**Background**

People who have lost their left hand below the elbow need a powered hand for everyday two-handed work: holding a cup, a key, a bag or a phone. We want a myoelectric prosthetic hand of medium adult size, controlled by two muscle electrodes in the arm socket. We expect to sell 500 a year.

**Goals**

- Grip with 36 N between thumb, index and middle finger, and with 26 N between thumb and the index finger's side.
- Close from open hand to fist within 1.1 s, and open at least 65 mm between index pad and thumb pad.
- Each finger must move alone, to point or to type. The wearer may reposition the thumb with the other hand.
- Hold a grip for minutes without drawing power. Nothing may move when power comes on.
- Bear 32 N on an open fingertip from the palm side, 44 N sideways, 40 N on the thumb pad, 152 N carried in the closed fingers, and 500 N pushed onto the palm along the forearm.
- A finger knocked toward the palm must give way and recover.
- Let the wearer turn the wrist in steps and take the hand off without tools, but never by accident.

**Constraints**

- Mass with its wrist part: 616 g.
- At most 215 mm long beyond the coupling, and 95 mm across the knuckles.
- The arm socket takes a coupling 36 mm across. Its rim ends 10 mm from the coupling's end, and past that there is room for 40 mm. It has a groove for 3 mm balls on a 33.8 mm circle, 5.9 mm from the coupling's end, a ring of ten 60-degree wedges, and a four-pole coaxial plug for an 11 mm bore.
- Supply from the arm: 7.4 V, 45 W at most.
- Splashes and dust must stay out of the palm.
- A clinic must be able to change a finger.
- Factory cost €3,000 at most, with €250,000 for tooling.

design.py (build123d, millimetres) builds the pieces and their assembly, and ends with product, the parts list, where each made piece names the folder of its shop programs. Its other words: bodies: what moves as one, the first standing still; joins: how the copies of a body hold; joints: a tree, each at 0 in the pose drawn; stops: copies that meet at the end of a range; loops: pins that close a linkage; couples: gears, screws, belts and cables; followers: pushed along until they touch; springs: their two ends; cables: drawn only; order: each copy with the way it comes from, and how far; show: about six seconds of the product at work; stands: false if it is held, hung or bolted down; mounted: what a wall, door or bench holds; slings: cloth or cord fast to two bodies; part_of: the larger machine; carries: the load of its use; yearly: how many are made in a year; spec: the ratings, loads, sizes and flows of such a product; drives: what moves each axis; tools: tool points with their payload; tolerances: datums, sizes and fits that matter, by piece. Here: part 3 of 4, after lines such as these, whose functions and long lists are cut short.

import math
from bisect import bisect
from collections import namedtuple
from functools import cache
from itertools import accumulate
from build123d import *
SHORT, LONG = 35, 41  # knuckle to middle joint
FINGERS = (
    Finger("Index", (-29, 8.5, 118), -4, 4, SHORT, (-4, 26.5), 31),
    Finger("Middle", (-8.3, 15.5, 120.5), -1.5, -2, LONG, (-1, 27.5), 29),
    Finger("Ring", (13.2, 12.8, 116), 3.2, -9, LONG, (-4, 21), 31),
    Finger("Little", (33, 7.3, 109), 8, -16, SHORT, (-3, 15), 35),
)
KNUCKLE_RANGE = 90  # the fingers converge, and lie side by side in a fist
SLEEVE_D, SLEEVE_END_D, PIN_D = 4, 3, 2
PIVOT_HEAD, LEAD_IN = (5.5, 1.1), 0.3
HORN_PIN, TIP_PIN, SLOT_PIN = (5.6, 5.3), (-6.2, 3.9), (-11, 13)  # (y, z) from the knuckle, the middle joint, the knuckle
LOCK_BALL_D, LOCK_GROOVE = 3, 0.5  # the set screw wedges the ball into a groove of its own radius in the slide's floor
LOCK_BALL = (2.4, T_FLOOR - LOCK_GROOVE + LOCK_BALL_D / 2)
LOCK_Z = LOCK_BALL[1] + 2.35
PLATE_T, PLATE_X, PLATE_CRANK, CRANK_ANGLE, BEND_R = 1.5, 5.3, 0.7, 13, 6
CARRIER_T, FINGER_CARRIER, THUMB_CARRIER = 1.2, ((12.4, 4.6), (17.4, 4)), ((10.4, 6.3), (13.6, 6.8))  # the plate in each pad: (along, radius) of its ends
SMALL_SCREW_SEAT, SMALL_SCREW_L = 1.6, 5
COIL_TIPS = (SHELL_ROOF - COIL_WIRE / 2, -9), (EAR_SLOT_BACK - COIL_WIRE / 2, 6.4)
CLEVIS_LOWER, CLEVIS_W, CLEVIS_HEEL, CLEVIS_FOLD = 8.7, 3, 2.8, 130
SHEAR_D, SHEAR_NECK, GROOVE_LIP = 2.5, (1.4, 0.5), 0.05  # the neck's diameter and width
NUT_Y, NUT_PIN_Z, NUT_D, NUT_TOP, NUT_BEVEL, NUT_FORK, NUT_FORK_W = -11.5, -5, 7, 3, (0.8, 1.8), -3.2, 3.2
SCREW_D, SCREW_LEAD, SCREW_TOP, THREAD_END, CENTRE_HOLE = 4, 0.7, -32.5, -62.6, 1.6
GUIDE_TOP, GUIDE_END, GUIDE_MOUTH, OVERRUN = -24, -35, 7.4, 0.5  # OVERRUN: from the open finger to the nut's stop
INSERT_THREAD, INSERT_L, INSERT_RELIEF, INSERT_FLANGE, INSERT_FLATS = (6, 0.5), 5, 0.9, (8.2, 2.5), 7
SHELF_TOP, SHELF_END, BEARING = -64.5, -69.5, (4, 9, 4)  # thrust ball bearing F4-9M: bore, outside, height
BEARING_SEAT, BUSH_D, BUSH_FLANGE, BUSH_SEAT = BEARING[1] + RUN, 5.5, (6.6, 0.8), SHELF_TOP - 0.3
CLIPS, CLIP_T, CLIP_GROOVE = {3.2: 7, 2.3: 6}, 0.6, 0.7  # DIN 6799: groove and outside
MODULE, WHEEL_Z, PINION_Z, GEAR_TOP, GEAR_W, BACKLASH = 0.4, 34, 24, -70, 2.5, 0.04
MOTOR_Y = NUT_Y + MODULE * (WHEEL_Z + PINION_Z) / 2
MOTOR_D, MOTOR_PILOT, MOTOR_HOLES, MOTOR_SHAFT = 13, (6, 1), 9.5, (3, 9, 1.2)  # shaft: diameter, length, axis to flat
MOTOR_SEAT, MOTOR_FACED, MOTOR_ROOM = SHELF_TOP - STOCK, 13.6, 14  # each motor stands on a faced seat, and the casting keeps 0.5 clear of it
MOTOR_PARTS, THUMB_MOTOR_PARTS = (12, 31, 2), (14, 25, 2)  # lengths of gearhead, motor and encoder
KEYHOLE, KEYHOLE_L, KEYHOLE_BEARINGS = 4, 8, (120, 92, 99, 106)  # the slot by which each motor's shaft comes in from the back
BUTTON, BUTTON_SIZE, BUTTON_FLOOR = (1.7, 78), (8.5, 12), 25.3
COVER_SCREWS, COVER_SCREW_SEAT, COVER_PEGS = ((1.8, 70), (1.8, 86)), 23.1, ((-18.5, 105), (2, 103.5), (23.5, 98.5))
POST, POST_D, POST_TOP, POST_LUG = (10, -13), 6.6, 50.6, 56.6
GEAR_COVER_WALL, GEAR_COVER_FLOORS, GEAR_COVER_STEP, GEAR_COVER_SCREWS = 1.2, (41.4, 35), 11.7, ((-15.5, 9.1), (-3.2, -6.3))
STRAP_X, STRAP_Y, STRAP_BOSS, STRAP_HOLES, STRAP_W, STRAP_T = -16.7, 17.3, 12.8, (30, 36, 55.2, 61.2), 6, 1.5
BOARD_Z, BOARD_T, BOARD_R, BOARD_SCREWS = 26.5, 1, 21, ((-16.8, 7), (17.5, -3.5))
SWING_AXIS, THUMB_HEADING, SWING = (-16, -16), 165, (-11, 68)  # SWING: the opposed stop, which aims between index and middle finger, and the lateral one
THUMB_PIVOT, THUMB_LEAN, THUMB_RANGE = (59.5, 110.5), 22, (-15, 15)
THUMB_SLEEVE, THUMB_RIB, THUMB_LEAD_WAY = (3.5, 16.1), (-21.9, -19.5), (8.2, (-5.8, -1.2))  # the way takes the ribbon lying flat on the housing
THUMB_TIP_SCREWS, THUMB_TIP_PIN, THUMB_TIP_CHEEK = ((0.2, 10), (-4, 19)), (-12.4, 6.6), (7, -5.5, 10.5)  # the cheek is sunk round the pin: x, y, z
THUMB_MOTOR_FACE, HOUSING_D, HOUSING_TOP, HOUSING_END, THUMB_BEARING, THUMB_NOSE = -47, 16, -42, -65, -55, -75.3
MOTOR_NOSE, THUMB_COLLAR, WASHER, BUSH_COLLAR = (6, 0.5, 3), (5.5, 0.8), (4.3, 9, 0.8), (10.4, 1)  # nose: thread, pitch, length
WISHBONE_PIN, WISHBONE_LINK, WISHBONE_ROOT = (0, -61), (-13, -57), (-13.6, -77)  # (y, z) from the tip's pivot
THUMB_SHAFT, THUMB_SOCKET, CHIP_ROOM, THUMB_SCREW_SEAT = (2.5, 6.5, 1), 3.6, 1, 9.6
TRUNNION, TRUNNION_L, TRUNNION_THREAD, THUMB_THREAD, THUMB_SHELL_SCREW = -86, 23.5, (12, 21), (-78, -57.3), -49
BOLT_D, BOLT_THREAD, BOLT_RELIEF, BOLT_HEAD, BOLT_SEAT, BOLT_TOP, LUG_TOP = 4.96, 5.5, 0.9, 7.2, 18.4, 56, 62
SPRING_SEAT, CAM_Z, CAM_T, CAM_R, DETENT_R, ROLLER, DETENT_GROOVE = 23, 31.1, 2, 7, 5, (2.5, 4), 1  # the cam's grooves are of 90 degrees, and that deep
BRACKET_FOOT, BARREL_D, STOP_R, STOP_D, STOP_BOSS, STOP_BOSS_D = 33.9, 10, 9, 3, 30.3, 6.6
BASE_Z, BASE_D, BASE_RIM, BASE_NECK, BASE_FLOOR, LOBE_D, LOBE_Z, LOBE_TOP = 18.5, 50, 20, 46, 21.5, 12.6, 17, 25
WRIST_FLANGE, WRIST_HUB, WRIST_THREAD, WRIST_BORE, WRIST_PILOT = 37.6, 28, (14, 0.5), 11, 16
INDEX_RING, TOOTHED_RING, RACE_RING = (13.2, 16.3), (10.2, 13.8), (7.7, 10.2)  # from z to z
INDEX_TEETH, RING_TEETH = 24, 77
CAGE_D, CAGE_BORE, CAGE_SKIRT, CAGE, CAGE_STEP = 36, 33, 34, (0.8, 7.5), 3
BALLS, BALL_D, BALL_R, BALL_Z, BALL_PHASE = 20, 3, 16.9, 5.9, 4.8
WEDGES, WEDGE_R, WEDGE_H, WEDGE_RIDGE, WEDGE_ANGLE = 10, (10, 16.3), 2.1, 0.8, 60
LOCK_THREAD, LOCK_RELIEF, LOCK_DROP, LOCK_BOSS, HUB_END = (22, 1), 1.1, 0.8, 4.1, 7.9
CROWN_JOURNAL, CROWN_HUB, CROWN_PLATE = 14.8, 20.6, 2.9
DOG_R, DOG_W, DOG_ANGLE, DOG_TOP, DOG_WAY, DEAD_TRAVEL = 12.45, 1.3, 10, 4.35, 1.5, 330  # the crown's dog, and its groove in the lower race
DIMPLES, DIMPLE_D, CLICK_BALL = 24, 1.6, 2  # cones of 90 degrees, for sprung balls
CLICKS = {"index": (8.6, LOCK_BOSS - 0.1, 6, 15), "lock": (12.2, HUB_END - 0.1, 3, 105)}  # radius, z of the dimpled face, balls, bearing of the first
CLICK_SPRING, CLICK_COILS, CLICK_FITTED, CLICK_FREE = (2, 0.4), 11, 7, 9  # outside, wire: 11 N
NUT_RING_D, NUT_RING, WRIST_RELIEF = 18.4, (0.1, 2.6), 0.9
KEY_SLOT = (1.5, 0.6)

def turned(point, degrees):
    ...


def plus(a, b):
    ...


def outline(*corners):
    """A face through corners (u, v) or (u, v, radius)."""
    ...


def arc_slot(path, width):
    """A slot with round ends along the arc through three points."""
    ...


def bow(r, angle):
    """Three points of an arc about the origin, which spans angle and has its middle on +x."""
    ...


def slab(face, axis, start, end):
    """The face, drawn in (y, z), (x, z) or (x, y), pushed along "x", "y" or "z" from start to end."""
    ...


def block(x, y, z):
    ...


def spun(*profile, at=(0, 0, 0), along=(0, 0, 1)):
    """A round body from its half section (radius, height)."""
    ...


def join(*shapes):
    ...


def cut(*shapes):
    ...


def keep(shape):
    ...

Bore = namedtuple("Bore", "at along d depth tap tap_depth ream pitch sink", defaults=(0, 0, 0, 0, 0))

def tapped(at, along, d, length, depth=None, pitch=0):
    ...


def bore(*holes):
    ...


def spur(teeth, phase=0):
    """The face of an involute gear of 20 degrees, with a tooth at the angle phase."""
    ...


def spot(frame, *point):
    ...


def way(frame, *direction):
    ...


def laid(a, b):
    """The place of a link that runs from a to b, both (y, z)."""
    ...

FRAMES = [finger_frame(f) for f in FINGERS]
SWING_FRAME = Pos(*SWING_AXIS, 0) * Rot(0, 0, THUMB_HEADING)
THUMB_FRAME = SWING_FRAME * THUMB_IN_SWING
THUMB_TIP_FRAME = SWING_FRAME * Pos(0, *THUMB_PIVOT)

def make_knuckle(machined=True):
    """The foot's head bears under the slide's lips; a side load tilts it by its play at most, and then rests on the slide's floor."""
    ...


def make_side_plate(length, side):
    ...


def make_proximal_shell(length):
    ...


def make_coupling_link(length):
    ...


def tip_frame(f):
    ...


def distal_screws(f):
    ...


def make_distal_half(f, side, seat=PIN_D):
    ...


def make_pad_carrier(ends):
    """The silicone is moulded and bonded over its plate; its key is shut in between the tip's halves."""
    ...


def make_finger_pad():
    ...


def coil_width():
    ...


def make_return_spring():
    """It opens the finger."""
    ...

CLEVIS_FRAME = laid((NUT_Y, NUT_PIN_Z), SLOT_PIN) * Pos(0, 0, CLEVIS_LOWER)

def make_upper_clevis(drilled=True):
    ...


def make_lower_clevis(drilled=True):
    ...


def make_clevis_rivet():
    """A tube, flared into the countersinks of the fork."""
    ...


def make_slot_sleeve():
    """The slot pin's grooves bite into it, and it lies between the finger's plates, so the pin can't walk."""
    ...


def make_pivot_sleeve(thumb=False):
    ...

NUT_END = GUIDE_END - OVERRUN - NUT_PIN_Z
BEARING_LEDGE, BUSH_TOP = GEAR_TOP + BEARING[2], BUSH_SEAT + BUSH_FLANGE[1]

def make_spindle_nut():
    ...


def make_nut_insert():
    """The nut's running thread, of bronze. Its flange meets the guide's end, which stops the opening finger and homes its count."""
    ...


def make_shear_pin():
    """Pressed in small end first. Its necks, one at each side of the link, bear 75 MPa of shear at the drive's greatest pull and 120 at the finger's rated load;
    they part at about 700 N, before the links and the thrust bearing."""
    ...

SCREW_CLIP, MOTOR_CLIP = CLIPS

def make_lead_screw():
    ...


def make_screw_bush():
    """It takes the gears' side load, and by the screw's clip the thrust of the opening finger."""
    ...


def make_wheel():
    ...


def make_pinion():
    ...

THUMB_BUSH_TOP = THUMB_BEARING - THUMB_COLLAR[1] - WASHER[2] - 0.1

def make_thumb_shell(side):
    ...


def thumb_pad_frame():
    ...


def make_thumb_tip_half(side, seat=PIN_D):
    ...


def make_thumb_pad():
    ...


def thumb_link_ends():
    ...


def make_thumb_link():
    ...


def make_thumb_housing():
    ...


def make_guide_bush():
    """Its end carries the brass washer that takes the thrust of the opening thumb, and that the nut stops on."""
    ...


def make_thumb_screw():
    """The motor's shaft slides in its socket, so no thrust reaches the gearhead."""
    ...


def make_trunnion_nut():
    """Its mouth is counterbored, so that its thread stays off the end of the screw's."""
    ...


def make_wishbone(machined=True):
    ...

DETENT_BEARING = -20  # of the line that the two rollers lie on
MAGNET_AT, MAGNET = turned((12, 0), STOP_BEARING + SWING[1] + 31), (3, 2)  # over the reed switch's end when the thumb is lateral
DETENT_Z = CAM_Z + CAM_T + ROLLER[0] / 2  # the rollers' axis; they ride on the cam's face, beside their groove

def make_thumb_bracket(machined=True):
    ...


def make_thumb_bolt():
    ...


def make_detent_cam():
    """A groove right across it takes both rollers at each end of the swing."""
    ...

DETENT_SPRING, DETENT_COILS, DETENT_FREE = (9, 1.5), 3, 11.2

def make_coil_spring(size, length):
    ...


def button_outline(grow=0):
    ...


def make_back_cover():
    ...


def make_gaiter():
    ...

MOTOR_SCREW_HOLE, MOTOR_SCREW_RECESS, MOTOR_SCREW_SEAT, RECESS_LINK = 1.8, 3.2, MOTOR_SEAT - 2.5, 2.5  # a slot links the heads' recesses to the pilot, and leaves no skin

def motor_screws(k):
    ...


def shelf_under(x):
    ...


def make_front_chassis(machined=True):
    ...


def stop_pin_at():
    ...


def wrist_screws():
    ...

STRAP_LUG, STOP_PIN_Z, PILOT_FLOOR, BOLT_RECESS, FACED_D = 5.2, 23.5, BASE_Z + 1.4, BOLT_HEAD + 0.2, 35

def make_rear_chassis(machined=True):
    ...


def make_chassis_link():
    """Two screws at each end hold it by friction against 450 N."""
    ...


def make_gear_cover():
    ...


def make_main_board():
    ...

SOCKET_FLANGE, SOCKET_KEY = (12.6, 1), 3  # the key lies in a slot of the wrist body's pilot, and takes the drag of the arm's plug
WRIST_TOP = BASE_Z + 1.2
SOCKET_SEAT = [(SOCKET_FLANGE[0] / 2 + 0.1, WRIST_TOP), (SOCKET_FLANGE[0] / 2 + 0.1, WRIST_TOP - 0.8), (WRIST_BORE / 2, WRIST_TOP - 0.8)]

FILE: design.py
def wrist_body_profile():
    """(radius, z) of the outside, from the end of the tube up: the ring nut's thread, the crown's journal, the lower race's thread, the hub, the flange, the pilot."""
    thread, journal, lock, hub, flange, ledge = WRIST_THREAD[0] / 2, CROWN_JOURNAL / 2, LOCK_THREAD[0] / 2, WRIST_HUB / 2 + 0.025, WRIST_FLANGE / 2, NUT_RING[1]
    return [(thread - 0.3, 0.3), (thread, 0.6), (thread, ledge - WRIST_RELIEF), (thread - 0.4, ledge - WRIST_RELIEF), (thread - 0.4, ledge), (journal - 0.1, ledge), (journal, ledge + 0.2), (journal, LOCK_BOSS),
            (lock - 0.3, LOCK_BOSS), (lock, LOCK_BOSS + 0.3), (lock, HUB_END - LOCK_RELIEF), (lock - 0.7, HUB_END - LOCK_RELIEF), (lock - 0.7, HUB_END), (hub - 0.2, HUB_END), (hub, HUB_END + 0.3),
            (hub, INDEX_RING[1]), (flange - 0.2, INDEX_RING[1]), (flange, INDEX_RING[1] + 0.2), (flange, BASE_Z), (WRIST_PILOT / 2 - 0.02, BASE_Z), (WRIST_PILOT / 2 - 0.02, WRIST_TOP - 0.3), (WRIST_PILOT / 2 - 0.3, WRIST_TOP)]


CLICK_RISE = CLICK_BALL / math.sqrt(2) - DIMPLE_D / 2  # a seated ball's centre, over the dimpled face
CLICK_FOOT = math.sqrt((CLICK_BALL / 2) ** 2 - (CLICK_SPRING[0] / 2 - CLICK_SPRING[1]) ** 2)  # its spring's end, over that centre


def click_balls(row):
    """The centres of a row of sprung balls."""
    r, face, count, first = CLICKS[row]
    return [(*turned((r, 0), first + 360 * k / count), face + CLICK_RISE) for k in range(count)]


def dimples(row):
    r, face, *_ = CLICKS[row]
    return [spun((0, -DIMPLE_D / 2), (DIMPLE_D / 2 + 0.1, 0.1), (0, 0.1), at=(*turned((r, 0), 360 * k / DIMPLES), face)) for k in range(DIMPLES)]


def wrist_body_holes():
    depth = CLICK_RISE + CLICK_FOOT + CLICK_FITTED - 0.1
    clicks = [Bore((x, y, CLICKS[row][1] + 0.1), (0, 0, 1), CLICK_BALL + 0.1, depth) for row in CLICKS for x, y, _ in click_balls(row)]
    return [tapped((x, y, BASE_Z), (0, 0, -1), 3, 6) for x, y in wrist_screws()] + clicks


def make_wrist_body():
    with BuildPart() as body:
        with BuildSketch(Plane.XZ):
            Polygon((WRIST_BORE / 2, 0.3), *wrist_body_profile(), *SOCKET_SEAT, align=None)
        revolve(axis=Axis.Z)
        cut(block((0, WRIST_PILOT), (-SOCKET_KEY / 2, SOCKET_KEY / 2), (SOCKET_SEAT[-1][1], WRIST_TOP)))
        bore(*wrist_body_holes())
    return body.part


def ring_section(bore_d, *outside):
    """The half section of a ring with a chamfered bore, from the (radius, z) of its outside, bottom to top."""
    r, low, high = bore_d / 2, outside[0][1], outside[-1][1]
    return [(r, low + 0.3), (r + 0.3, low), *outside, (r + 0.3, high), (r, high - 0.3)]


INDEX_NOTCH, INDEX_RIM = (2, 0.6), 16.2


def index_ring_outside():
    low, high = INDEX_RING
    return [(INDEX_RIM, TOOTHED_RING[1]), (INDEX_RIM, low), (WRIST_FLANGE / 2, low), (WRIST_FLANGE / 2, high)]


def make_index_ring():
    with BuildPart() as ring:
        with BuildSketch(Plane.XZ):
            Polygon(*ring_section(WRIST_HUB, *index_ring_outside()), align=None)
        revolve(axis=Axis.Z)
        with BuildSketch(Plane.XY.offset(INDEX_RING[0])):
            with PolarLocations(WRIST_FLANGE / 2 - 1, INDEX_TEETH):
                Rectangle(6, INDEX_NOTCH[0])
        extrude(amount=INDEX_NOTCH[1], mode=Mode.SUBTRACT)
    return ring.part


def make_toothed_ring():
    with BuildPart() as ring:
        extrude(Plane.XY.offset(TOOTHED_RING[0]) * spur(RING_TEETH), TOOTHED_RING[1] - TOOTHED_RING[0], dir=(0, 0, 1))
        Hole(WRIST_HUB / 2)
        chamfer([e for e in ring.edges().filter_by(GeomType.CIRCLE) if e.is_closed], 0.3)
    return ring.part


# The two races make a 90 degree groove, in which each ball bears on both; the socket's groove holds the balls from outside.
GROOVE_R = BALL_R - math.sqrt(2) * (BALL_D / 2 + 0.005)


def upper_race_outside(stock=0):
    low, high = RACE_RING
    return [(GROOVE_R + stock, BALL_Z), (GROOVE_R + stock + low - BALL_Z, low), (CAGE_D / 2, low), (CAGE_D / 2, high - 0.3), (CAGE_D / 2 - 0.3, high)]


def make_upper_race():
    with BuildPart() as race:
        with BuildSketch(Plane.XZ):
            Polygon(*ring_section(WRIST_HUB, *upper_race_outside()), align=None)
        revolve(axis=Axis.Z)
    return race.part


POCKET_D, BALL_SINK = BALL_D + 0.1, LOCK_DROP / 2
# (radius, z of the floor) of a pocket's two plunges: for the locked ball, and for the freed one, which sinks to the cage's skin
POCKET_PLUNGES = [(BALL_R - sink, BALL_Z - BALL_D / 2 - sink) for sink in (0, BALL_SINK)]


def make_ball_cage():
    """It only spaces the balls and keeps them in; it rides on the crown's rim."""
    (low, high), r = CAGE, CAGE_D / 2
    with BuildPart() as cage:
        with BuildSketch(Plane.XZ):
            Polygon((CAGE_SKIRT / 2, low), (r - 0.3, low), (r, low + 0.3), (r, high), (CAGE_BORE / 2, high), (CAGE_BORE / 2, CAGE_STEP), (CAGE_SKIRT / 2, CAGE_STEP), align=None)
        revolve(axis=Axis.Z)
        for radius, floor in POCKET_PLUNGES:
            with PolarLocations(radius, BALLS, BALL_PHASE):
                cut(spun((0, floor), (POCKET_D / 2, floor, BALL_D / 2), (POCKET_D / 2, high + 1), (0, high + 1)))
    return cage.part


CROWN_RIM, CROWN_BORE, CROWN_TOP = CAGE_SKIRT / 2 - 0.1, CROWN_JOURNAL + 0.05, CLICKS["index"][1]
WEDGE_FOOT = WEDGE_RIDGE + 2 * WEDGE_H * math.tan(math.radians(WEDGE_ANGLE / 2))
RACE_END, RACE_TOP, DOG_CEILING = CROWN_PLATE + LOCK_DROP, CLICKS["lock"][1], DOG_TOP + LOCK_DROP + 0.1
DOG_SWEEP = DOG_ANGLE + DEAD_TRAVEL - math.degrees((DOG_WAY - DOG_W) / DOG_R)  # between the centres of the groove's ends


def crown_recess():
    """(radius, z) from the wedges' foot to the bore: room for the ring nut."""
    r = NUT_RING_D / 2 + 0.2
    return [(r, WEDGE_H), (r, NUT_RING[1]), (CROWN_BORE / 2, NUT_RING[1])]


def crown_dog():
    return arc_slot(bow(DOG_R, DOG_ANGLE), DOG_W)


def make_drive_crown():
    """Its wedges mesh with the socket's. The hand turns on it through 330 degrees without touching the lock, and six sprung balls hold it every 15 degrees with 0.8 N m.
    Only at the end of that travel does its dog take the lower race along."""
    inner, outer = WEDGE_R
    wedge = slab(outline((-WEDGE_RIDGE / 2, 0), (WEDGE_RIDGE / 2, 0), (WEDGE_FOOT / 2, WEDGE_H), (-WEDGE_FOOT / 2, WEDGE_H)), "x", inner - 1, outer + 1)
    with BuildPart() as crown:
        with PolarLocations(0, WEDGES):
            add(wedge)
        keep(spun((inner, 0), (outer, 0), (outer, WEDGE_H), (inner, WEDGE_H)))
        with BuildSketch(Plane.XZ):
            Polygon(*crown_recess()[::-1], (CROWN_RIM, WEDGE_H), (CROWN_RIM, CROWN_PLATE), (CROWN_HUB / 2, CROWN_PLATE), (CROWN_HUB / 2, CROWN_TOP), (CROWN_BORE / 2, CROWN_TOP), align=None)
        revolve(axis=Axis.Z)
        join(slab(crown_dog(), "z", CROWN_PLATE, DOG_TOP))
        cut(*dimples("index"))
    return crown.part


def lower_race_outside(stock=0):
    """(radius, z) from the top down: the collar that runs in the upper race, the face that seats on that, and the raceway."""
    collar, r = WRIST_HUB / 2 - 0.08, WEDGE_R[1]
    return [(collar - 0.3, RACE_TOP), (collar, RACE_TOP - 0.3), (collar, BALL_Z), (GROOVE_R + stock, BALL_Z), (r, BALL_Z - r + GROOVE_R + stock), (r, RACE_END)]


def make_lower_race():
    """Screwed up against the upper race, it drives the balls out into the socket's groove, and three sprung balls keep it there.
    To free the hand it is turned on past the end of its travel for 288 degrees, against both rows of balls: 1.4 N m and the thread's friction."""
    thread = LOCK_THREAD[0] / 2
    with BuildPart() as race:
        with BuildSketch(Plane.XZ):
            Polygon((thread, RACE_END), *lower_race_outside()[::-1], (thread, RACE_TOP), align=None)
        revolve(axis=Axis.Z)
        cut(slab(arc_slot(bow(DOG_R, DOG_SWEEP), DOG_WAY), "z", RACE_END - 1, DOG_CEILING), *dimples("lock"))
    return race.part


def make_ring_nut():
    """It seats on the wrist body's shoulder, with thread lock, and carries the crown."""
    (low, high), r = NUT_RING, NUT_RING_D / 2
    with BuildPart() as nut:
        with BuildSketch(Plane.XZ):
            Polygon((WRIST_THREAD[0] / 2, low), (r, low), (r, high), (WRIST_THREAD[0] / 2, high), align=None)
        revolve(axis=Axis.Z)
        with BuildSketch(Plane.XY.offset(low)):
            Rectangle(NUT_RING_D + 2, KEY_SLOT[0])
        extrude(amount=KEY_SLOT[1], mode=Mode.SUBTRACT)
    return nut.part


# ================================================================ bought parts
HEADS = {"cap": {1.6: (3, 1.6, 1.5), 2: (3.8, 2, 1.5), 3: (5.5, 3, 2.5)}, "button": {3: (5.7, 1.65, 2)}}  # across, high, key


def shank(d, length):
    return [(0, -length), (0.38 * d, -length), (d / 2, 0.12 * d - length), (d / 2, 0)]


def make_screw(kind, d, length):
    wide, high, key = HEADS[kind][d]
    crown = [(wide / 2, 0.9 * high), (0.46 * wide, high)] if kind == "cap" else [(wide / 2, 0.25), (0.45 * wide, 0.66), (0.23 * wide, high)]
    with BuildPart() as screw:
        with BuildSketch(Plane.XZ):
            Polygon(*shank(d, length), (wide / 2, 0), *crown, (0, high), align=None)
        revolve(axis=Axis.Z)
        with BuildSketch(Plane.XY.offset(high)):
            RegularPolygon(key / 2, 6, major_radius=False)
        extrude(amount=-0.55 * high, mode=Mode.SUBTRACT)
    return screw.part


def make_set_screw():
    with BuildPart() as screw:
        with BuildSketch(Plane.XZ):
            Polygon(*shank(3, 8), (0, 0), align=None)
        revolve(axis=Axis.Z)
        with BuildSketch():
            RegularPolygon(0.75, 6, major_radius=False)
        extrude(amount=-3, mode=Mode.SUBTRACT)
    return screw.part


def make_pivot_screw():
    r, high = PIVOT_HEAD[0] / 2, PIVOT_HEAD[1]
    with BuildPart() as screw:
        with BuildSketch(Plane.XZ):
            Polygon(*shank(2, 4), (r, 0), (r, high - 0.35), (r - 0.6, high), (0, high), align=None)
        revolve(axis=Axis.Z)
        with BuildSketch(Plane.XY.offset(high)):
            Circle(0.65)
            with PolarLocations(0.68, 6):
                Circle(0.22)
        extrude(amount=-0.8, mode=Mode.SUBTRACT)
    return screw.part


def make_small_screw():
    with BuildPart() as screw:
        with BuildSketch(Plane.XZ):
            Polygon((0, -SMALL_SCREW_L), (0.15, -SMALL_SCREW_L), (0.7, 1.1 - SMALL_SCREW_L), (0.7, 0), (1.35, 0), (1.35, 0.67), (0.95, 1.16), (0, 1.16), align=None)
        revolve(axis=Axis.Z)
        with BuildSketch(Plane.XY.offset(1.16)):
            Rectangle(1.4, 0.35)
            Rectangle(0.35, 1.4)
        extrude(amount=-0.6, mode=Mode.SUBTRACT)
    return screw.part


def make_dowel(d, length):
    with BuildPart() as pin:
        Cylinder(d / 2, length, align=(Align.CENTER, Align.CENTER, Align.MIN))
        chamfer(pin.edges().filter_by(GeomType.CIRCLE), d / 10)
    return pin.part


def make_grooved_pin(length, start, end):
    """Three grooves from start to end, whose raised lips bite into a hole of the pin's own size."""
    with BuildPart() as pin:
        add(make_dowel(PIN_D, length))
        for size, mode in (((2 * GROOVE_LIP, 0.45), Mode.ADD), ((0.5, 0.2), Mode.SUBTRACT)):
            with BuildSketch(Plane.XY.offset(start)):
                with PolarLocations(PIN_D / 2 - 0.03, 3):
                    Rectangle(*size)
            extrude(amount=end - start, mode=mode)
    return pin.part


def make_ball(d):
    with BuildPart() as ball:
        Sphere(d / 2)
    return ball.part


def make_tube(bore_d, d, length):
    with BuildPart() as tube:
        with BuildSketch():
            Circle(d / 2)
            Circle(bore_d / 2, mode=Mode.SUBTRACT)
        extrude(amount=length)
    return tube.part


def make_clip(groove):
    with BuildPart() as clip:
        with BuildSketch():
            Circle(CLIPS[groove] / 2)
            Circle(groove / 2, mode=Mode.SUBTRACT)
            Polygon((0, -0.42 * groove), (groove / 2, -0.42 * groove), (4, -2.4), (4, 2.4), (groove / 2, 0.42 * groove), (0, 0.42 * groove), align=None, mode=Mode.SUBTRACT)
        extrude(amount=CLIP_T)
    return clip.part


def make_thrust_washer(on_shaft):
    """One half of a thrust ball bearing; the housing washer, above, carries balls and cage."""
    r, outer, high = BEARING[0] / 2, BEARING[1] / 2, BEARING[2]
    section = ((r, 0), (outer - 0.1, 0), (outer - 0.1, 1.2), (r, 1.2)) if on_shaft else ((r + 0.1, high - 1.2), (r + 0.6, high - 1.2), (r + 0.6, 1.2), (outer - 0.6, 1.2), (outer - 0.6, high - 1.2), (outer, high - 1.2), (outer, high), (r + 0.1, high))
    with BuildPart() as washer:
        with BuildSketch(Plane.XZ):
            Polygon(*section, align=None)
        revolve(axis=Axis.Z)
    return washer.part


def make_motor_case(parts, shaft_d, nose, holes=0):
    """Gearhead, coreless motor and encoder cap; the face is at z = 0 and the shaft points down."""
    (seam, cap, top), r, s, (wide, long) = accumulate(parts), MOTOR_D / 2, shaft_d / 2 + 0.02, nose
    with BuildPart() as case:
        with BuildSketch(Plane.XZ):
            Polygon((s, -long), (wide / 2 - LEAD_IN, -long), (wide / 2, LEAD_IN - long), (wide / 2, 0), (r - 0.2, 0), (r, 0.2), (r, seam - 0.2), (r - 0.2, seam), (r, seam + 0.2), (r, cap), (r - 0.3, cap), (r - 0.3, top - 0.5),
                    (r - 0.8, top), (0, top), (0, 6), (s, 6), align=None)
        revolve(axis=Axis.Z)
        if holes:
            with PolarLocations(holes / 2, 2, 90):
                Cylinder(0.8, 6, mode=Mode.SUBTRACT)
    return case.part

def make_motor_shaft(shaft, flat_from, groove=0):
    """With a flat, and for a pinion a groove for its clip."""
    d, length, flat = shaft
    with BuildPart() as motor_shaft:
        with BuildSketch(Plane.XZ):
            Polygon((0, -length), (d / 2 - 0.2, -length), (d / 2, 0.2 - length), (d / 2, 5.98), (0, 5.98), align=None)
        revolve(axis=Axis.Z)
        cut(block((flat, d), (-d, d), (-length, flat_from)))
        if groove:
            top = flat_from - GEAR_W
            cut(spun((groove / 2, top - CLIP_T - 0.05), (d, top - CLIP_T - 0.05), (d, top), (groove / 2, top)))
    return motor_shaft.part


def make_coaxial_socket():
    """Four contact bands, one above the other, for the plug in the arm."""
    r, (flange, thick), top = WRIST_BORE / 2 - 0.02, SOCKET_FLANGE, WRIST_TOP + 0.2
    with BuildPart() as socket:
        with BuildSketch(Plane.XZ):
            Polygon((4.6, 1.2), (r, 1.2), (r, top - thick), (flange / 2, top - thick), (flange / 2, top), (3.5, top), (3.5, top + 1.5), (0, top + 1.5), (0, 17), (2.2, 17), (2.2, 13), (3, 13), (3, 9), (3.6, 9), (3.6, 5), (4.2, 5), (4.2, 2), align=None)
        revolve(axis=Axis.Z)
        join(block((r, WRIST_PILOT / 2 - 0.3), (0.05 - SOCKET_KEY / 2, SOCKET_KEY / 2 - 0.05), (top - thick, top)))
    return socket.part


def make_membrane_button():
    """An oval key with a raised centre and a segmented rim."""
    with BuildPart() as button:
        join(slab(button_outline(), "y", BUTTON_FLOOR, BUTTON_FLOOR + 0.6))
        join(slab(button_outline(-0.9), "y", BUTTON_FLOOR + 0.6, BUTTON_FLOOR + 0.9))
        with BuildSketch(Plane.XZ.offset(-BUTTON_FLOOR - 0.6)):
            with Locations(BUTTON):
                Circle(5.2)
                with PolarLocations(8, 8, 22.5):
                    Rectangle(10, 0.7)
                Circle(4.4, mode=Mode.SUBTRACT)
        extrude(amount=-1, mode=Mode.SUBTRACT)
    return button.part


# ================================================================ assembly
ALONG_X, ALONG_Y, AGAINST_Y, FLIP, FORWARD = Rot(0, 90, 0), Rot(-90, 0, 0), Rot(90, 0, 0), Rot(180, 0, 0), Rot(0, 0, -90)


def pin_at(point, length):
    """The place of a dowel that lies along x, centred, through (y, z)."""
    return Pos(-length / 2, *point) * ALONG_X


def head_at(point, x):
    """The place of a screw whose head bears at x and which points to the middle plane."""
    return Pos(x, *point) * Rot(0, math.copysign(90, x), 0)


def middle_joint(k):
    return FRAMES[k] * Pos(0, 0, FINGERS[k].length)


def of_length(length):
    return [frame for frame, f in zip(FRAMES, FINGERS) if f.length == length]


if __name__ == "__main__":
    index, middle, ring, little = FINGERS
    cap = cache(lambda d, length: make_screw("cap", d, length))
    dowel, ball, grooved = cache(make_dowel), cache(make_ball), cache(make_grooved_pin)
    knuckle, pad, spring, sleeve, pivot_screw, small_screw = make_knuckle(), make_finger_pad(), make_return_spring(), make_pivot_sleeve(), make_pivot_screw(), make_small_screw()
    plates = {(length, side): make_side_plate(length, side) for length in (SHORT, LONG) for side in (-1, 1)}
    shells, links = ({length: make(length) for length in (SHORT, LONG)} for make in (make_proximal_shell, make_coupling_link))
    upper_clevis, lower_clevis, shear_pin, set_screw, link_screw = make_upper_clevis(), make_lower_clevis(), make_shear_pin(), make_set_screw(), make_screw("button", 3, 6)
    nut, nut_insert, lead_screw, bush, wheel, pinion = make_spindle_nut(), make_nut_insert(), make_lead_screw(), make_screw_bush(), make_wheel(), make_pinion()
    shaft_washer, housing_washer, screw_clip, motor_clip = make_thrust_washer(True), make_thrust_washer(False), make_clip(SCREW_CLIP), make_clip(MOTOR_CLIP)
    motor, motor_shaft = make_motor_case(MOTOR_PARTS, MOTOR_SHAFT[0], MOTOR_PILOT, MOTOR_HOLES), make_motor_shaft(MOTOR_SHAFT, GEAR_TOP - MOTOR_SEAT, MOTOR_CLIP)
    rivet, slot_sleeve, carrier, click_spring = make_clevis_rivet(), make_slot_sleeve(), make_pad_carrier(FINGER_CARRIER), make_coil_spring(CLICK_SPRING, CLICK_FITTED)
    clicks = [at for row in CLICKS for at in click_balls(row)]
    pivots = [*FRAMES, *map(middle_joint, range(4))]
    bearings = [*(frame * Pos(0, NUT_Y, GEAR_TOP) for frame in FRAMES), THUMB_FRAME * Pos(0, 0, THUMB_BEARING)]
    assembly = Compound(children=[
        Pos(0, 0, 0) * make_ball_cage(),  # Ball cage-1
        Pos(0, 0, 0) * make_drive_crown(),  # Drive crown-1
        Pos(0, 0, 0) * make_lower_race(),  # Lower race-1
        *[Pos(*at) * ball(CLICK_BALL) for at in clicks],  # Wrist detent ball
        *[Pos(*at) * Pos(0, 0, CLICK_FOOT) * click_spring for at in clicks],  # Wrist detent spring
        *[Rot(0, 0, BALL_PHASE + 360 * k / BALLS) * Pos(BALL_R, 0, BALL_Z) * ball(BALL_D) for k in range(BALLS)],  # Wrist ball
        Pos(0, 0, 0) * make_wrist_body(),  # Wrist body-1
        Pos(0, 0, 0) * make_index_ring(),  # Castellated ring-1
        Pos(0, 0, 0) * make_toothed_ring(),  # Toothed ring-1
        Pos(0, 0, 0) * make_upper_race(),  # Upper race-1
        Pos(0, 0, 0) * make_ring_nut(),  # Ring nut-1
        Pos(0, 0, 0) * make_coaxial_socket(),  # Coaxial socket-1
        Pos(0, 0, 0) * make_rear_chassis(),  # Rear chassis-1
        *[Pos(x, y, BASE_FLOOR) * cap(3, 8) for x, y in wrist_screws()],  # Wrist screw
        Pos(0, 0, BOARD_Z) * make_main_board(),  # Main board-1
        *[Pos(x, y, BOARD_Z + BOARD_T) * cap(2, 5) for x, y in BOARD_SCREWS],  # Board screw
        Pos(0, 0, 0) * make_front_chassis(),  # Front chassis-1
        *[Pos(*at) * cap(3, 12) for at in ((*POST, POST_LUG), (*SWING_AXIS, LUG_TOP))],  # Chassis screw
        Pos(STRAP_X, STRAP_Y, sum(STRAP_HOLES) / 4) * ALONG_Y * Rot(0, 0, 90) * make_chassis_link(),  # Chassis link-1
        *[Pos(STRAP_X, STRAP_Y + STRAP_T, z) * ALONG_Y * link_screw for z in STRAP_HOLES],  # Chassis link screw
        Pos(0, 0, 0) * make_gear_cover(),  # Gear cover-1
        *[Pos(x, y, shelf_under(x) - 1.45) * FLIP * cap(2, 5) for x, y in GEAR_COVER_SCREWS],  # Gear cover screw
        Pos(0, 0, 0) * make_back_cover(),  # Back cover-1
        *[Pos(x, COVER_SCREW_SEAT, z) * ALONG_Y * cap(2, 6) for x, z in COVER_SCREWS],  # Back cover screw
        Pos(0, 0, 0) * make_membrane_button(),  # Program button-1
        Pos(0, 0, 0) * make_gaiter(),  # Gaiter-1
        *[frame * Pos(0, MOTOR_Y, MOTOR_SEAT) * Rot(0, 0, bearing) * motor for frame, bearing in zip(FRAMES, KEYHOLE_BEARINGS)],  # Finger motor
        *[frame * Pos(0, MOTOR_Y, MOTOR_SEAT) * FORWARD * motor_shaft for frame in FRAMES],  # Finger motor shaft
        *[frame * Pos(*at, MOTOR_SCREW_SEAT) * FLIP * cap(1.6, 5) for k, frame in enumerate(FRAMES) for at in motor_screws(k)],  # Motor screw
        *[frame * Pos(0, MOTOR_Y, GEAR_TOP - GEAR_W) * FORWARD * pinion for frame in FRAMES],  # Pinion
        *[frame * Pos(0, MOTOR_Y, GEAR_TOP - GEAR_W - CLIP_T) * FORWARD * motor_clip for frame in FRAMES],  # Pinion clip
        *[frame * Pos(0, NUT_Y, GEAR_TOP - GEAR_W) * Rot(0, 0, 90 + 180 / WHEEL_Z) * wheel for frame in FRAMES],  # Spur gear
        *[frame * Pos(0, NUT_Y, 0) * lead_screw for frame in FRAMES],  # Lead screw
        *[frame * Pos(0, NUT_Y, 0) * bush for frame in FRAMES],  # Screw bush
        *[frame * Pos(0, NUT_Y, BUSH_TOP + CLIP_GROOVE - CLIP_T) * FORWARD * screw_clip for frame in FRAMES],  # Screw clip
        *[place * shaft_washer for place in bearings],  # Thrust bearing shaft ring
        *[place * housing_washer for place in bearings],  # Thrust bearing housing ring
        *[frame * Pos(0, NUT_Y, NUT_PIN_Z) * nut for frame in FRAMES],  # Spindle nut
        *[frame * Pos(0, NUT_Y, NUT_PIN_Z + NUT_END) * nut_insert for frame in FRAMES],  # Nut insert
        *[frame * Pos(0, NUT_Y, NUT_PIN_Z) * ALONG_X * shear_pin for frame in FRAMES],  # Shear pin
        *[frame * CLEVIS_FRAME * lower_clevis for frame in FRAMES],  # Lower clevis link
        *[frame * CLEVIS_FRAME * upper_clevis for frame in FRAMES],  # Upper clevis link
        *[frame * CLEVIS_FRAME * ALONG_X * rivet for frame in FRAMES],  # Clevis rivet
        *[frame * Pos(0, *SLOT_PIN) * ALONG_X * slot_sleeve for frame in FRAMES],  # Slot sleeve
        *[frame * pin_at(SLOT_PIN, 14) * grooved(14, 4.7, 9.3) for frame in FRAMES],  # Slot pin
        *[frame * knuckle for frame in FRAMES],  # Knuckle
        *[frame * Pos(0, *LOCK_BALL) * ball(LOCK_BALL_D) for frame in FRAMES],  # Locking ball
        *[frame * Pos(0, LOCK_BALL[0] - 8.91, LOCK_Z) * AGAINST_Y * set_screw for frame in FRAMES],  # Finger set screw
        *[frame * pin_at(HORN_PIN, 8) * dowel(PIN_D, 8) for frame in FRAMES],  # Horn pin
        *[middle_joint(k) * pin_at(TIP_PIN, 10) * grooved(10, 0.3, 3.1) for k in range(4)],  # Link pin
        *[frame * shells[SHORT] for frame in of_length(SHORT)],  # Short finger shell
        *[frame * shells[LONG] for frame in of_length(LONG)],  # Long finger shell
        *[frame * plates[SHORT, -1] for frame in of_length(SHORT)],  # Short left plate
        *[frame * plates[SHORT, 1] for frame in of_length(SHORT)],  # Short right plate
        *[frame * plates[LONG, -1] for frame in of_length(LONG)],  # Long left plate
        *[frame * plates[LONG, 1] for frame in of_length(LONG)],  # Long right plate
        *[frame * laid(HORN_PIN, plus(TIP_PIN, (0, SHORT))) * links[SHORT] for frame in of_length(SHORT)],  # Short coupling link
        *[frame * laid(HORN_PIN, plus(TIP_PIN, (0, LONG))) * links[LONG] for frame in of_length(LONG)],  # Long coupling link
        *[place * ALONG_X * sleeve for place in pivots],  # Pivot sleeve
        *[place * head_at((0, 0), side * (PLATE_X + PLATE_T)) * pivot_screw for place in pivots for side in (-1, 1)],  # Pivot screw
        *[middle_joint(k) * spring for k in range(4)],  # Return spring
        middle_joint(0) * make_distal_half(index, -1),  # Index finger left half-1
        middle_joint(0) * make_distal_half(index, 1),  # Index finger right half-1
        middle_joint(1) * make_distal_half(middle, -1),  # Middle finger left half-1
        middle_joint(1) * make_distal_half(middle, 1),  # Middle finger right half-1
        middle_joint(2) * make_distal_half(ring, -1),  # Ring finger left half-1
        middle_joint(2) * make_distal_half(ring, 1),  # Ring finger right half-1
        middle_joint(3) * make_distal_half(little, -1),  # Little finger left half-1
        middle_joint(3) * make_distal_half(little, 1),  # Little finger right half-1
        *[middle_joint(k) * tip_frame(f) * pad for k, f in enumerate(FINGERS)],  # Finger pad
        *[middle_joint(k) * tip_frame(f) * carrier for k, f in enumerate(FINGERS)],  # Finger pad carrier
        *[middle_joint(k) * head_at(at, -SMALL_SCREW_SEAT) * small_screw for k, f in enumerate(FINGERS) for at in distal_screws(f)],  # Tip screw
        Pos(*SWING_AXIS, 0) * make_thumb_bolt(),  # Thumb bolt-1
        Pos(*stop_pin_at(), STOP_PIN_Z) * dowel(STOP_D, 14),  # Stop pin-1
        Pos(*SWING_AXIS, SPRING_SEAT) * make_coil_spring(DETENT_SPRING, CAM_Z - SPRING_SEAT),  # Detent spring-1
        SWING_FRAME * Pos(0, 0, CAM_Z) * make_detent_cam(),  # Detent cam-1
        SWING_FRAME * make_thumb_bracket(),  # Thumb bracket-1
        *[SWING_FRAME * Rot(0, 0, DETENT_BEARING) * Pos(side * DETENT_R, 0, 0) * pin_at((0, DETENT_Z), ROLLER[1]) * dowel(*ROLLER) for side in (1, -1)],  # Detent roller
        SWING_FRAME * Pos(*MAGNET_AT, BRACKET_FOOT) * dowel(*MAGNET),  # Magnet-1
        THUMB_FRAME * Pos(0, 0, TRUNNION) * make_trunnion_nut(),  # Trunnion nut-1
        THUMB_FRAME * pin_at((0, TRUNNION), 12) * dowel(3, 12),  # Trunnion pin-1
        THUMB_FRAME * make_wishbone(),  # Wishbone-1
        THUMB_FRAME * pin_at(WISHBONE_ROOT, 8) * dowel(3, 8),  # Wishbone root pin-1
        THUMB_FRAME * pin_at(WISHBONE_LINK, 8) * dowel(PIN_D, 8),  # Wishbone link pin-1
        *[THUMB_FRAME * head_at(WISHBONE_PIN, side * (BEARING[1] / 2 + 0.1)) * dowel(3, 6) for side in (-1, 1)],  # Wishbone pin
        THUMB_FRAME * make_thumb_housing(),  # Thumb drive housing-1
        THUMB_FRAME * make_guide_bush(),  # Guide bush-1
        THUMB_FRAME * make_thumb_screw(),  # Thumb lead screw-1
        THUMB_FRAME * Pos(0, 0, THUMB_BUSH_TOP) * make_tube(*WASHER),  # Thumb thrust washer-1
        THUMB_FRAME * Pos(0, 0, THUMB_MOTOR_FACE) * make_motor_case(THUMB_MOTOR_PARTS, THUMB_SHAFT[0], MOTOR_NOSE[::2]),  # Thumb motor-1
        THUMB_FRAME * Pos(0, 0, THUMB_MOTOR_FACE) * make_motor_shaft(THUMB_SHAFT, -MOTOR_NOSE[2]),  # Thumb motor shaft-1
        THUMB_FRAME * make_thumb_shell(1),  # Thumb outer shell-1
        THUMB_FRAME * make_thumb_shell(-1),  # Thumb inner shell-1
        *[THUMB_FRAME * head_at((0, THUMB_SHELL_SCREW), side * THUMB_SCREW_SEAT) * cap(2, 4) for side in (-1, 1)],  # Thumb shell screw
        THUMB_FRAME * ALONG_X * make_pivot_sleeve(thumb=True),  # Thumb pivot sleeve-1
        *[THUMB_FRAME * head_at((0, 0), side * THUMB_SLEEVE[1] / 2) * pivot_screw for side in (-1, 1)],  # Thumb pivot screw
        SWING_FRAME * laid(*thumb_link_ends()) * make_thumb_link(),  # Thumb tip link-1
        THUMB_TIP_FRAME * make_thumb_tip_half(1),  # Thumb tip outer half-1
        THUMB_TIP_FRAME * make_thumb_tip_half(-1),  # Thumb tip inner half-1
        THUMB_TIP_FRAME * make_thumb_pad(),  # Thumb pad-1
        THUMB_TIP_FRAME * thumb_pad_frame() * make_pad_carrier(THUMB_CARRIER),  # Thumb pad carrier-1
        THUMB_TIP_FRAME * pin_at(THUMB_TIP_PIN, 14) * grooved(14, 9, 13.7),  # Thumb tip pin-1
        *[THUMB_TIP_FRAME * head_at(at, -SMALL_SCREW_SEAT) * small_screw for at in THUMB_TIP_SCREWS],  # Thumb tip screw
    ])


# ================================================================ product
def made(material, finish, *names, **more):
    return {name: {"folder": name.lower().replace(" ", "_"), "material": material, "finish": finish, **more} for name in names}


def bought(what, *names, **more):
    return {name: {"bought": what, **more} for name in names}


def thread(male, d, pitch, start, end, at=(0, 0)):
    return {"male": male, "d": d, "pitch": pitch, "from": [*at, start], "to": [*at, end]}


DARK, AMBER, RUBBER, PAD, BRIGHT = "#35302b plastic", "#a8933c plastic", "#303032 rubber", "#3a3a3c rubber", "aluminium"
HARDENED = {"material": "stainless steel 420", "finish": "stainless steel"}
# The motors are 13 x 31 and 13 x 25 mm, wound for the battery. The torques are those of a grip, which lasts under a second and is then held by the screw
FINGER_MOTOR = "coreless gear motor 13 mm, 7.4 V 2.5 A, 2.3 ohm, 4.6 mNm/A, planetary 4.8:1, 50 mNm, with encoder"
THUMB_MOTOR = "coreless gear motor 13 mm, 7.4 V 1.9 A, 3.2 ohm, 4 mNm/A, planetary 14:1, 88 mNm, with encoder"
MOTOR_THREADS = [thread(False, 1.6, 0.35, 0, 3, (0, side * MOTOR_HOLES / 2)) for side in (1, -1)]
HALVES = [f"{f.name} finger {side} half" for f in FINGERS for side in ("left", "right")]
PIECES = {
    **made("stainless steel 303", "#77787a steel", "Ball cage"),
    **made("stainless steel 303", "#77787a steel", "Ring nut", threads=[thread(False, *WRIST_THREAD, *NUT_RING)]),
    **made("brass C360", "brass", "Castellated ring", "Pinion"),
    **made("bearing steel 100Cr6", "brass", "Drive crown", "Upper race"),
    **made("bearing steel 100Cr6", "blackened steel", "Lower race", threads=[thread(False, *LOCK_THREAD, RACE_END, RACE_TOP)]),
    **made("steel C45", "blackened steel", "Toothed ring"),
    **made("aluminium 7075-T6", BRIGHT, "Wrist body", threads=[thread(True, *WRIST_THREAD, 0.3, NUT_RING[1] - WRIST_RELIEF), thread(True, *LOCK_THREAD, LOCK_BOSS, HUB_END - LOCK_RELIEF)]),
    **made("aluminium A356", BRIGHT, "Front chassis", "Knuckle", "Thumb bracket"),
    **made("aluminium A356", BRIGHT, "Rear chassis", threads=[thread(False, BOLT_THREAD, 0.5, BOLT_SEAT, SPRING_SEAT, SWING_AXIS)]),
    **made("FR4", "green", "Main board"),
    **made("stainless steel 304", "stainless steel", "Chassis link", "Thumb tip link"),
    **made("stainless spring steel 301", "stainless steel", "Short left plate", "Short right plate", "Long left plate", "Long right plate", "Short coupling link", "Long coupling link"),
    **made("ABS", "black plastic", "Gear cover"),
    **made("PC-ABS", DARK, "Back cover"),
    **made("rubber EPDM", RUBBER, "Gaiter"),
    **made("silicone", PAD, "Finger pad", "Thumb pad"),  # a self-bonding grade
    **made("PA6-GF30", DARK, "Finger pad carrier", "Thumb pad carrier"),
    **made("PA6-GF30", DARK, "Short finger shell", "Long finger shell", *HALVES, "Thumb outer shell", "Thumb inner shell", "Thumb tip outer half", "Thumb tip inner half"),
    **made("PA6-GF30", AMBER, "Upper clevis link", "Lower clevis link"),
    **made("brass C360", "brass", "Shear pin"),
    **made("stainless steel 303", "stainless steel", "Pivot sleeve", "Thumb pivot sleeve", "Slot sleeve", "Spur gear"),
    **made("stainless steel 304", "stainless steel", "Clevis rivet", set=True),
    **made("stainless steel 303", "stainless steel", "Lead screw", threads=[thread(True, SCREW_D, SCREW_LEAD, THREAD_END, SCREW_TOP)]),
    **made("stainless steel 303", "stainless steel", "Thumb lead screw", threads=[thread(True, SCREW_D, SCREW_LEAD, *THUMB_THREAD)]),
    **made("stainless steel 303", "stainless steel", "Thumb bolt", threads=[thread(True, BOLT_THREAD, 0.5, BOLT_SEAT + BOLT_RELIEF, SPRING_SEAT + 0.2)]),
    **made("aluminium 7075-T6", BRIGHT, "Spindle nut", threads=[thread(False, *INSERT_THREAD, NUT_END, NUT_END + INSERT_L + 1)]),
    **made("phosphor bronze", "bronze", "Nut insert", threads=[thread(True, *INSERT_THREAD, INSERT_RELIEF, INSERT_L), thread(False, SCREW_D, SCREW_LEAD, -INSERT_FLANGE[1], INSERT_L)]),
    **made("phosphor bronze", "bronze", "Screw bush"),
    **made("aluminium 7075-T6", BRIGHT, "Thumb drive housing", threads=[thread(False, *MOTOR_NOSE[:2], THUMB_BEARING + BEARING[2], THUMB_MOTOR_FACE)]),
    **made("phosphor bronze", "bronze", "Trunnion nut", threads=[thread(False, SCREW_D, SCREW_LEAD, *TRUNNION_THREAD)]),
    **made("stainless steel 303", "stainless steel", "Guide bush"),
    **made("brass CC754S", "brass", "Wishbone"),
    **made("stainless steel 420", "stainless steel", "Detent cam"),
    **made("stainless spring steel 301", "stainless steel", "Return spring", flexible=True),
    **made("spring steel", "steel", "Detent spring", "Wrist detent spring"),
    **bought("BALL 3", "Wrist ball", "Locking ball"),
    **bought("BALL 2", "Wrist detent ball"),
    **bought("bearing roller 2.5 x 4, hardened", "Detent roller", material="bearing steel 100Cr6", finish="steel"),
    **bought("MAGNET 3x2", "Magnet"),
    **bought("thrust ball bearing F4-9M, 4 x 9 x 4, grooved, C0 930 N", "Thrust bearing shaft ring", "Thrust bearing housing ring", material="bearing steel 100Cr6", finish="steel"),
    **bought(f"DIN6799 {SCREW_CLIP}", "Screw clip"),
    **bought(f"DIN6799 {MOTOR_CLIP}", "Pinion clip"),
    **bought("ISO7089 M4", "Thumb thrust washer", material="brass C260", finish="brass"),
    **bought("ISO4762 M2x6", "Back cover screw"),
    **bought("ISO4762 M3x8", "Wrist screw"),
    **bought("ISO4762 M3x12", "Chassis screw"),
    **bought("ISO7380 M3x6", "Chassis link screw"),
    **bought("ISO4762 M2x5", "Board screw", "Gear cover screw"),
    **bought("ISO4762 M2x4", "Thumb shell screw"),
    **bought("ISO4762 M1.6x5", "Motor screw"),
    **bought("ISO4026 M3x8", "Finger set screw"),
    **bought("TAPPING 1.4x5", "Tip screw", "Thumb tip screw", finish="blackened steel"),
    **bought("wafer head screw M2 x 4, T6, thread lock", "Pivot screw", material="stainless steel 304", finish="stainless steel", threads=[thread(True, 2, 0.4, 0, -4)]),
    **bought("wafer head screw M2 x 4, T6, brass plated, thread lock", "Thumb pivot screw", material="stainless steel 304", finish="brass", threads=[thread(True, 2, 0.4, 0, -4)]),
    **bought("grooved pin 2 x 10, DIN 1472, hardened", "Link pin", **HARDENED),
    **bought("grooved pin 2 x 14, DIN 1472, hardened", "Thumb tip pin", **HARDENED),
    **bought("centre-grooved pin 2 x 14, ISO 8742, hardened", "Slot pin", **HARDENED),
    **bought("ISO2338 2x8", "Horn pin", "Wishbone link pin"),
    **bought("ISO2338 3x6", "Wishbone pin"),
    **bought("ISO2338 3x8", "Wishbone root pin"),
    **bought("ISO2338 3x12", "Trunnion pin"),
    **bought("dowel pin 3 x 14, ISO 8734, hardened", "Stop pin", **HARDENED),
    **bought(FINGER_MOTOR, "Finger motor", material="steel", finish="steel", grams=30, threads=MOTOR_THREADS),
    **bought(FINGER_MOTOR, "Finger motor shaft", material="steel", finish="steel", grams=1),
    **bought(THUMB_MOTOR, "Thumb motor", material="steel", finish="steel", grams=28, threads=[thread(True, *MOTOR_NOSE[:2], 0, -MOTOR_NOSE[2])]),
    **bought(THUMB_MOTOR, "Thumb motor shaft", material="steel", finish="steel"),
    **bought("coaxial wrist socket, 4 poles, 7.4 V 6 A, with keyed flange, leads and plug", "Coaxial socket", material="acetal (POM)", finish="dark grey plastic", grams=4),

    **bought("membrane switch, oval 17 x 24, self-adhesive, with flexible tail", "Program button", material="PC", finish="#242426 plastic", grams=0.5),
}

FINGER_NAMES = [f.name.lower() for f in FINGERS]
BODIES, JOINS, JOINTS, STOPS, LOOPS, COUPLES, SPRINGS, DRIVES, FINGER_STEPS, DRIVE_STEPS, MOTOR_STEPS = {}, [], [], [], [], [], [], [], [], [], []


def copies(name, first, count=1):
    return [f"{name}-{first + k}" for k in range(count)]


def put(names, frame=Location(), source=None, travel=0, **more):
    """A step of the order: what comes in, from which side of frame and how far."""
    step = {"put": [names] if isinstance(names, str) else names, **more}
    return {**step, "from": way(frame, *source), "travel": travel} if source else step


def hinge(name, on, moves, frame, at, axis=(1, 0, 0), **more):
    return {"name": name, "type": "hinge", "on": on, "moves": moves, "at": spot(frame, *at), "axis": way(frame, *axis), **more}


def loop(a, b, frame, at):
    return {"between": [a, b], "at": spot(frame, 0, *at), "axis": way(frame, 1, 0, 0)}


def nut_stroke(angle):
    """How far the nut is drawn in when the knuckle has closed by angle."""
    y, z = turned(SLOT_PIN, angle)
    return NUT_PIN_Z - z + math.sqrt(math.dist(SLOT_PIN, (NUT_Y, NUT_PIN_Z)) ** 2 - (y - NUT_Y) ** 2)


def thumb_stroke(angle):
    """How far the thumb has run out of its trunnion nut when it has closed by angle."""
    y, z = turned((WISHBONE_ROOT[0], WISHBONE_ROOT[1] - TRUNNION), -angle)
    return z + math.sqrt(math.dist(WISHBONE_ROOT, WISHBONE_PIN) ** 2 - y * y) - (WISHBONE_PIN[1] - TRUNNION)


UP, DOWN, RIGHT, LEFT, BACK, FRONT = (0, 0, 1), (0, 0, -1), (1, 0, 0), (-1, 0, 0), (0, 1, 0), (0, -1, 0)
for k, (f, name, frame) in enumerate(zip(FINGERS, FINGER_NAMES, FRAMES)):
    n, size = k + 1, "Short" if f.length == SHORT else "Long"
    m = sum(g.length == f.length for g in FINGERS[:n])
    shell, left, right, link = (f"{size} {what}-{m}" for what in ("finger shell", "left plate", "right plate", "coupling link"))
    halves, sleeves = [f"{half}-1" for half in HALVES[2 * k : 2 * k + 2]], [f"Pivot sleeve-{n}", f"Pivot sleeve-{n + 4}"]
    heads, tip_screws = copies("Pivot screw", 2 * k + 1, 2) + copies("Pivot screw", 2 * k + 9, 2), copies("Tip screw", 3 * k + 1, 3)
    BODIES |= {
        f"{name} proximal": [shell, left, right, *sleeves, *heads],
        f"{name} distal": [*halves, f"Finger pad-{n}", f"Finger pad carrier-{n}", f"Link pin-{n}", *tip_screws, f"Return spring-{n}"],
        f"{name} link": [link],
        f"{name} upper clevis": [f"Upper clevis link-{n}", f"Clevis rivet-{n}", f"Slot sleeve-{n}", f"Slot pin-{n}"],
        f"{name} lower clevis": [f"Lower clevis link-{n}"],
        f"{name} nut": [f"Spindle nut-{n}", f"Nut insert-{n}", f"Shear pin-{n}"],
        f"{name} screw": [f"Lead screw-{n}", f"Spur gear-{n}", f"Thrust bearing shaft ring-{n}", f"Screw clip-{n}"],
        f"{name} rotor": [f"Finger motor shaft-{n}", f"Pinion-{n}", f"Pinion clip-{n}"],
    }
    pressed = [(s, p) for s in sleeves for p in (left, right)] + [(f"Link pin-{n}", half) for half in halves] + [(f"Screw bush-{n}", "Front chassis-1")]
    pressed += [(f"{a}-{n}", f"{b}-{n}") for a, b in (("Horn pin", "Knuckle"), ("Slot pin", "Slot sleeve"), ("Slot sleeve", "Upper clevis link"), ("Shear pin", "Spindle nut"), ("Spur gear", "Lead screw"))]
    JOINS += [[a, b, "press"] for a, b in pressed]
    JOINS += [[f"Clevis rivet-{n}", f"Upper clevis link-{n}", "stake"], [f"Finger pad-{n}", f"Finger pad carrier-{n}", "overmould"]]
    JOINTS += [
        hinge(f"{name} knuckle", "palm", f"{name} proximal", frame, (0, 0, 0), range=[0, KNUCKLE_RANGE], **({"after": {"thumb base": THUMB_RANGE[0]}} if k == 0 else {})),
        hinge(f"{name} middle joint", f"{name} proximal", f"{name} distal", frame, (0, 0, f.length)),
        hinge(f"{name} link", "palm", f"{name} link", frame, (0, *HORN_PIN)),
        {"name": f"{name} nut", "type": "slide", "on": "palm", "moves": f"{name} nut", "at": spot(frame, 0, NUT_Y, GUIDE_TOP), "axis": way(frame, *DOWN), "range": [-OVERRUN, round(nut_stroke(KNUCKLE_RANGE), 2)]},
        hinge(f"{name} clevis", f"{name} nut", f"{name} lower clevis", frame, (0, NUT_Y, NUT_PIN_Z)),
        hinge(f"{name} fold", f"{name} lower clevis", f"{name} upper clevis", frame * CLEVIS_FRAME, (0, 0, 0), range=[0, CLEVIS_FOLD], after={f"{name} knuckle": 60}),
        hinge(f"{name} screw", "palm", f"{name} screw", frame, (0, NUT_Y, BUSH_SEAT), UP),
        hinge(f"{name} rotor", "palm", f"{name} rotor", frame, (0, MOTOR_Y, MOTOR_SEAT), UP),
    ]
    STOPS.append({"joint": f"{name} nut", "at": -OVERRUN, "between": [f"Nut insert-{n}", "Front chassis-1"]})
    # The return spring keeps the clevis links taut and the slot pin at its slot's end, where it is taken as a hinge
    LOOPS += [loop(f"{name} link", f"{name} distal", frame, plus(TIP_PIN, (0, f.length))), loop(f"{name} upper clevis", f"{name} proximal", frame, SLOT_PIN)]
    COUPLES += [
        {"follows": f"{name} screw", "drive": f"{name} nut", "ratio": 360 / SCREW_LEAD, "between": [f"Lead screw-{n}", f"Nut insert-{n}"]},
        {"follows": f"{name} rotor", "drive": f"{name} screw", "ratio": -WHEEL_Z / PINION_Z, "between": [f"Pinion-{n}", f"Spur gear-{n}"]},
    ]
    SPRINGS.append({"copy": f"Return spring-{n}", "from": [f"{name} proximal", spot(middle_joint(k), -coil_width() / 2, *COIL_TIPS[0])], "to": [f"{name} distal", spot(middle_joint(k), coil_width() / 2, *COIL_TIPS[1])]})
    # At the limit of 2.5 A, 50 mNm x 34/24 on the M4 screw, greased in bronze (37% efficient), give 230 N, on an arm of 11.4 to 17.7 mm; 2 N m take 1.2 to 1.9 A. The nut runs its 24 mm at 26 mm/s
    DRIVES.append({"joint": f"{name} knuckle", "by": [f"Finger motor-{n}", f"Finger motor shaft-{n}"], "rated": 2, "peak": 2.6, "speed": 96})
    FINGER_STEPS += [
        {"group": f"{name} pad", "steps": [put(f"Finger pad carrier-{n}"), put(f"Finger pad-{n}", frame * tip_frame(f), FRONT, 5)]},
        {"group": f"{name} tip", "steps": [put(halves[1]), put(f"@{name} pad", frame, LEFT, 14), put(f"Return spring-{n}", frame, LEFT, 10), put(halves[0], frame, LEFT, 16), put(tip_screws, frame, LEFT, 14)]},
        {"group": f"{name} clevis", "steps": [put(f"Upper clevis link-{n}"), put(f"Lower clevis link-{n}", frame, DOWN, 8), put(f"Clevis rivet-{n}", frame, LEFT, 8), put(f"Slot sleeve-{n}", frame, RIGHT, 8)]},
        {"group": f"{name} finger", "steps": [
            put(left), put(sleeves, frame, RIGHT, 5), put(f"Knuckle-{n}", frame, RIGHT, 14), put(f"@{name} tip", frame, RIGHT, 16), put(right, frame, RIGHT, 5), put(link, frame, FRONT, 25),
            put([f"Horn pin-{n}", f"Link pin-{n}"], frame, LEFT, 14), put(shell, frame, BACK, 25), put(heads[::2], frame, LEFT, 8), put(heads[1::2], frame, RIGHT, 8),
            put(f"Locking ball-{n}", frame, DOWN, 6)]},  # a dab of grease keeps the ball in until the finger is slid home
    ]
    DRIVE_STEPS += [
        put(f"Screw bush-{n}", frame, UP, 65), put(f"@{name} finger", frame, FRONT, 30), put(f"Finger set screw-{n}", frame, FRONT, 12),  # in service the nut is run down to free them
        put(f"Spindle nut-{n}", path=[way(frame, 0, 0, 25), way(frame, 0, -25, 0)]), put(f"Nut insert-{n}", path=[way(frame, 0, 0, -INSERT_L - 1), way(frame, 0, 40, 0)]),
        {"group": f"{name} spindle", "steps": [put(f"Lead screw-{n}"), put(f"Spur gear-{n}", frame, UP, 42), put([f"Thrust bearing {ring} ring-{n}" for ring in ("shaft", "housing")], frame, UP, 40)]},
        put(f"@{name} spindle", frame, DOWN, 50), put(f"Screw clip-{n}", frame, BACK, 30), put(f"@{name} clevis", frame, FRONT, 12), put([f"Slot pin-{n}", f"Shear pin-{n}"], frame, RIGHT, 18),
    ]
    MOTOR_STEPS += [
        put([f"Finger motor-{n}", f"Finger motor shaft-{n}"], path=[way(frame, 0, 0, MOTOR_PILOT[1] + 0.3), way(frame, *turned((30, 0), KEYHOLE_BEARINGS[k]), 0)]),
        put(copies("Motor screw", 2 * k + 1, 2), frame, DOWN, 20), put(f"Pinion-{n}", frame, DOWN, 15), put(f"Pinion clip-{n}", frame, BACK, 15),
    ]

# The wrist's sprung balls: the piece that each clicks on, how far that drops away, and its place
CLICKERS = [(on, drop, at) for row, on, drop in (("index", "Drive crown-1", 0), ("lock", "Lower race-1", LOCK_DROP)) for at in click_balls(row)]
FOLLOWERS = [{"joint": "detent", "between": ["Detent cam-1", "Detent roller-1"], "toward": 1}]
for n, (on, drop, (x, y, z)) in enumerate(CLICKERS, 1):
    name = f"wrist detent {n}"
    BODIES[name] = [f"Wrist detent ball-{n}"]
    JOINTS.append({"name": name, "type": "slide", "on": "palm", "moves": name, "at": (x, y, z), "axis": UP, "range": [-drop, round(CLICK_BALL / 2 - CLICK_RISE, 2)]})
    FOLLOWERS.append({"joint": name, "between": [f"Wrist detent ball-{n}", on], "toward": -1})
    SPRINGS.append({"copy": f"Wrist detent spring-{n}", "from": [name, (x, y, z + CLICK_FOOT)], "to": ["palm", (x, y, z + CLICK_FOOT + CLICK_FITTED)]})

BODIES = {
    "coupling": ["Ball cage-1", *copies("Wrist ball", 1, BALLS)],  # the balls are locked outward here; with the lower race let down, each is free to sink 0.4
    "crown": ["Drive crown-1"],
    "lower race": ["Lower race-1"],
    "palm": [
        *(f"{name}-1" for name in ("Wrist body", "Castellated ring", "Toothed ring", "Upper race", "Ring nut", "Coaxial socket", "Rear chassis", "Main board", "Front chassis", "Chassis link", "Gear cover", "Back cover",
                                   "Program button", "Gaiter", "Thumb bolt", "Stop pin", "Detent spring")),
        *(c for name in ("Board screw", "Chassis screw", "Gear cover screw", "Back cover screw") for c in copies(name, 1, 2)),
        *(c for name in ("Chassis link screw", "Finger motor", "Screw bush", "Thrust bearing housing ring", "Knuckle", "Locking ball", "Finger set screw", "Horn pin") for c in copies(name, 1, 4)),
        *copies("Wrist screw", 1, 3), *copies("Motor screw", 1, 8), *copies("Wrist detent spring", 1, len(CLICKERS)),
    ],
    **BODIES,
    "detent cam": ["Detent cam-1"],
    "thumb bracket": ["Thumb bracket-1", "Magnet-1", "Trunnion pin-1", *copies("Detent roller", 1, 2)],
    "trunnion": ["Trunnion nut-1"],
    "thumb": ["Thumb drive housing-1", "Guide bush-1", "Thumb thrust washer-1", "Thumb motor-1", "Thrust bearing housing ring-5", "Thumb outer shell-1", "Thumb inner shell-1", "Thumb pivot sleeve-1",
              *(c for name in ("Wishbone pin", "Thumb shell screw", "Thumb pivot screw") for c in copies(name, 1, 2))],
    "thumb screw": ["Thumb lead screw-1", "Thumb motor shaft-1", "Thrust bearing shaft ring-5"],
    "wishbone": ["Wishbone-1", "Wishbone root pin-1", "Wishbone link pin-1"],
    "thumb link": ["Thumb tip link-1"],
    "thumb tip": ["Thumb tip outer half-1", "Thumb tip inner half-1", "Thumb pad-1", "Thumb pad carrier-1", "Thumb tip pin-1", *copies("Thumb tip screw", 1, 2)],
}
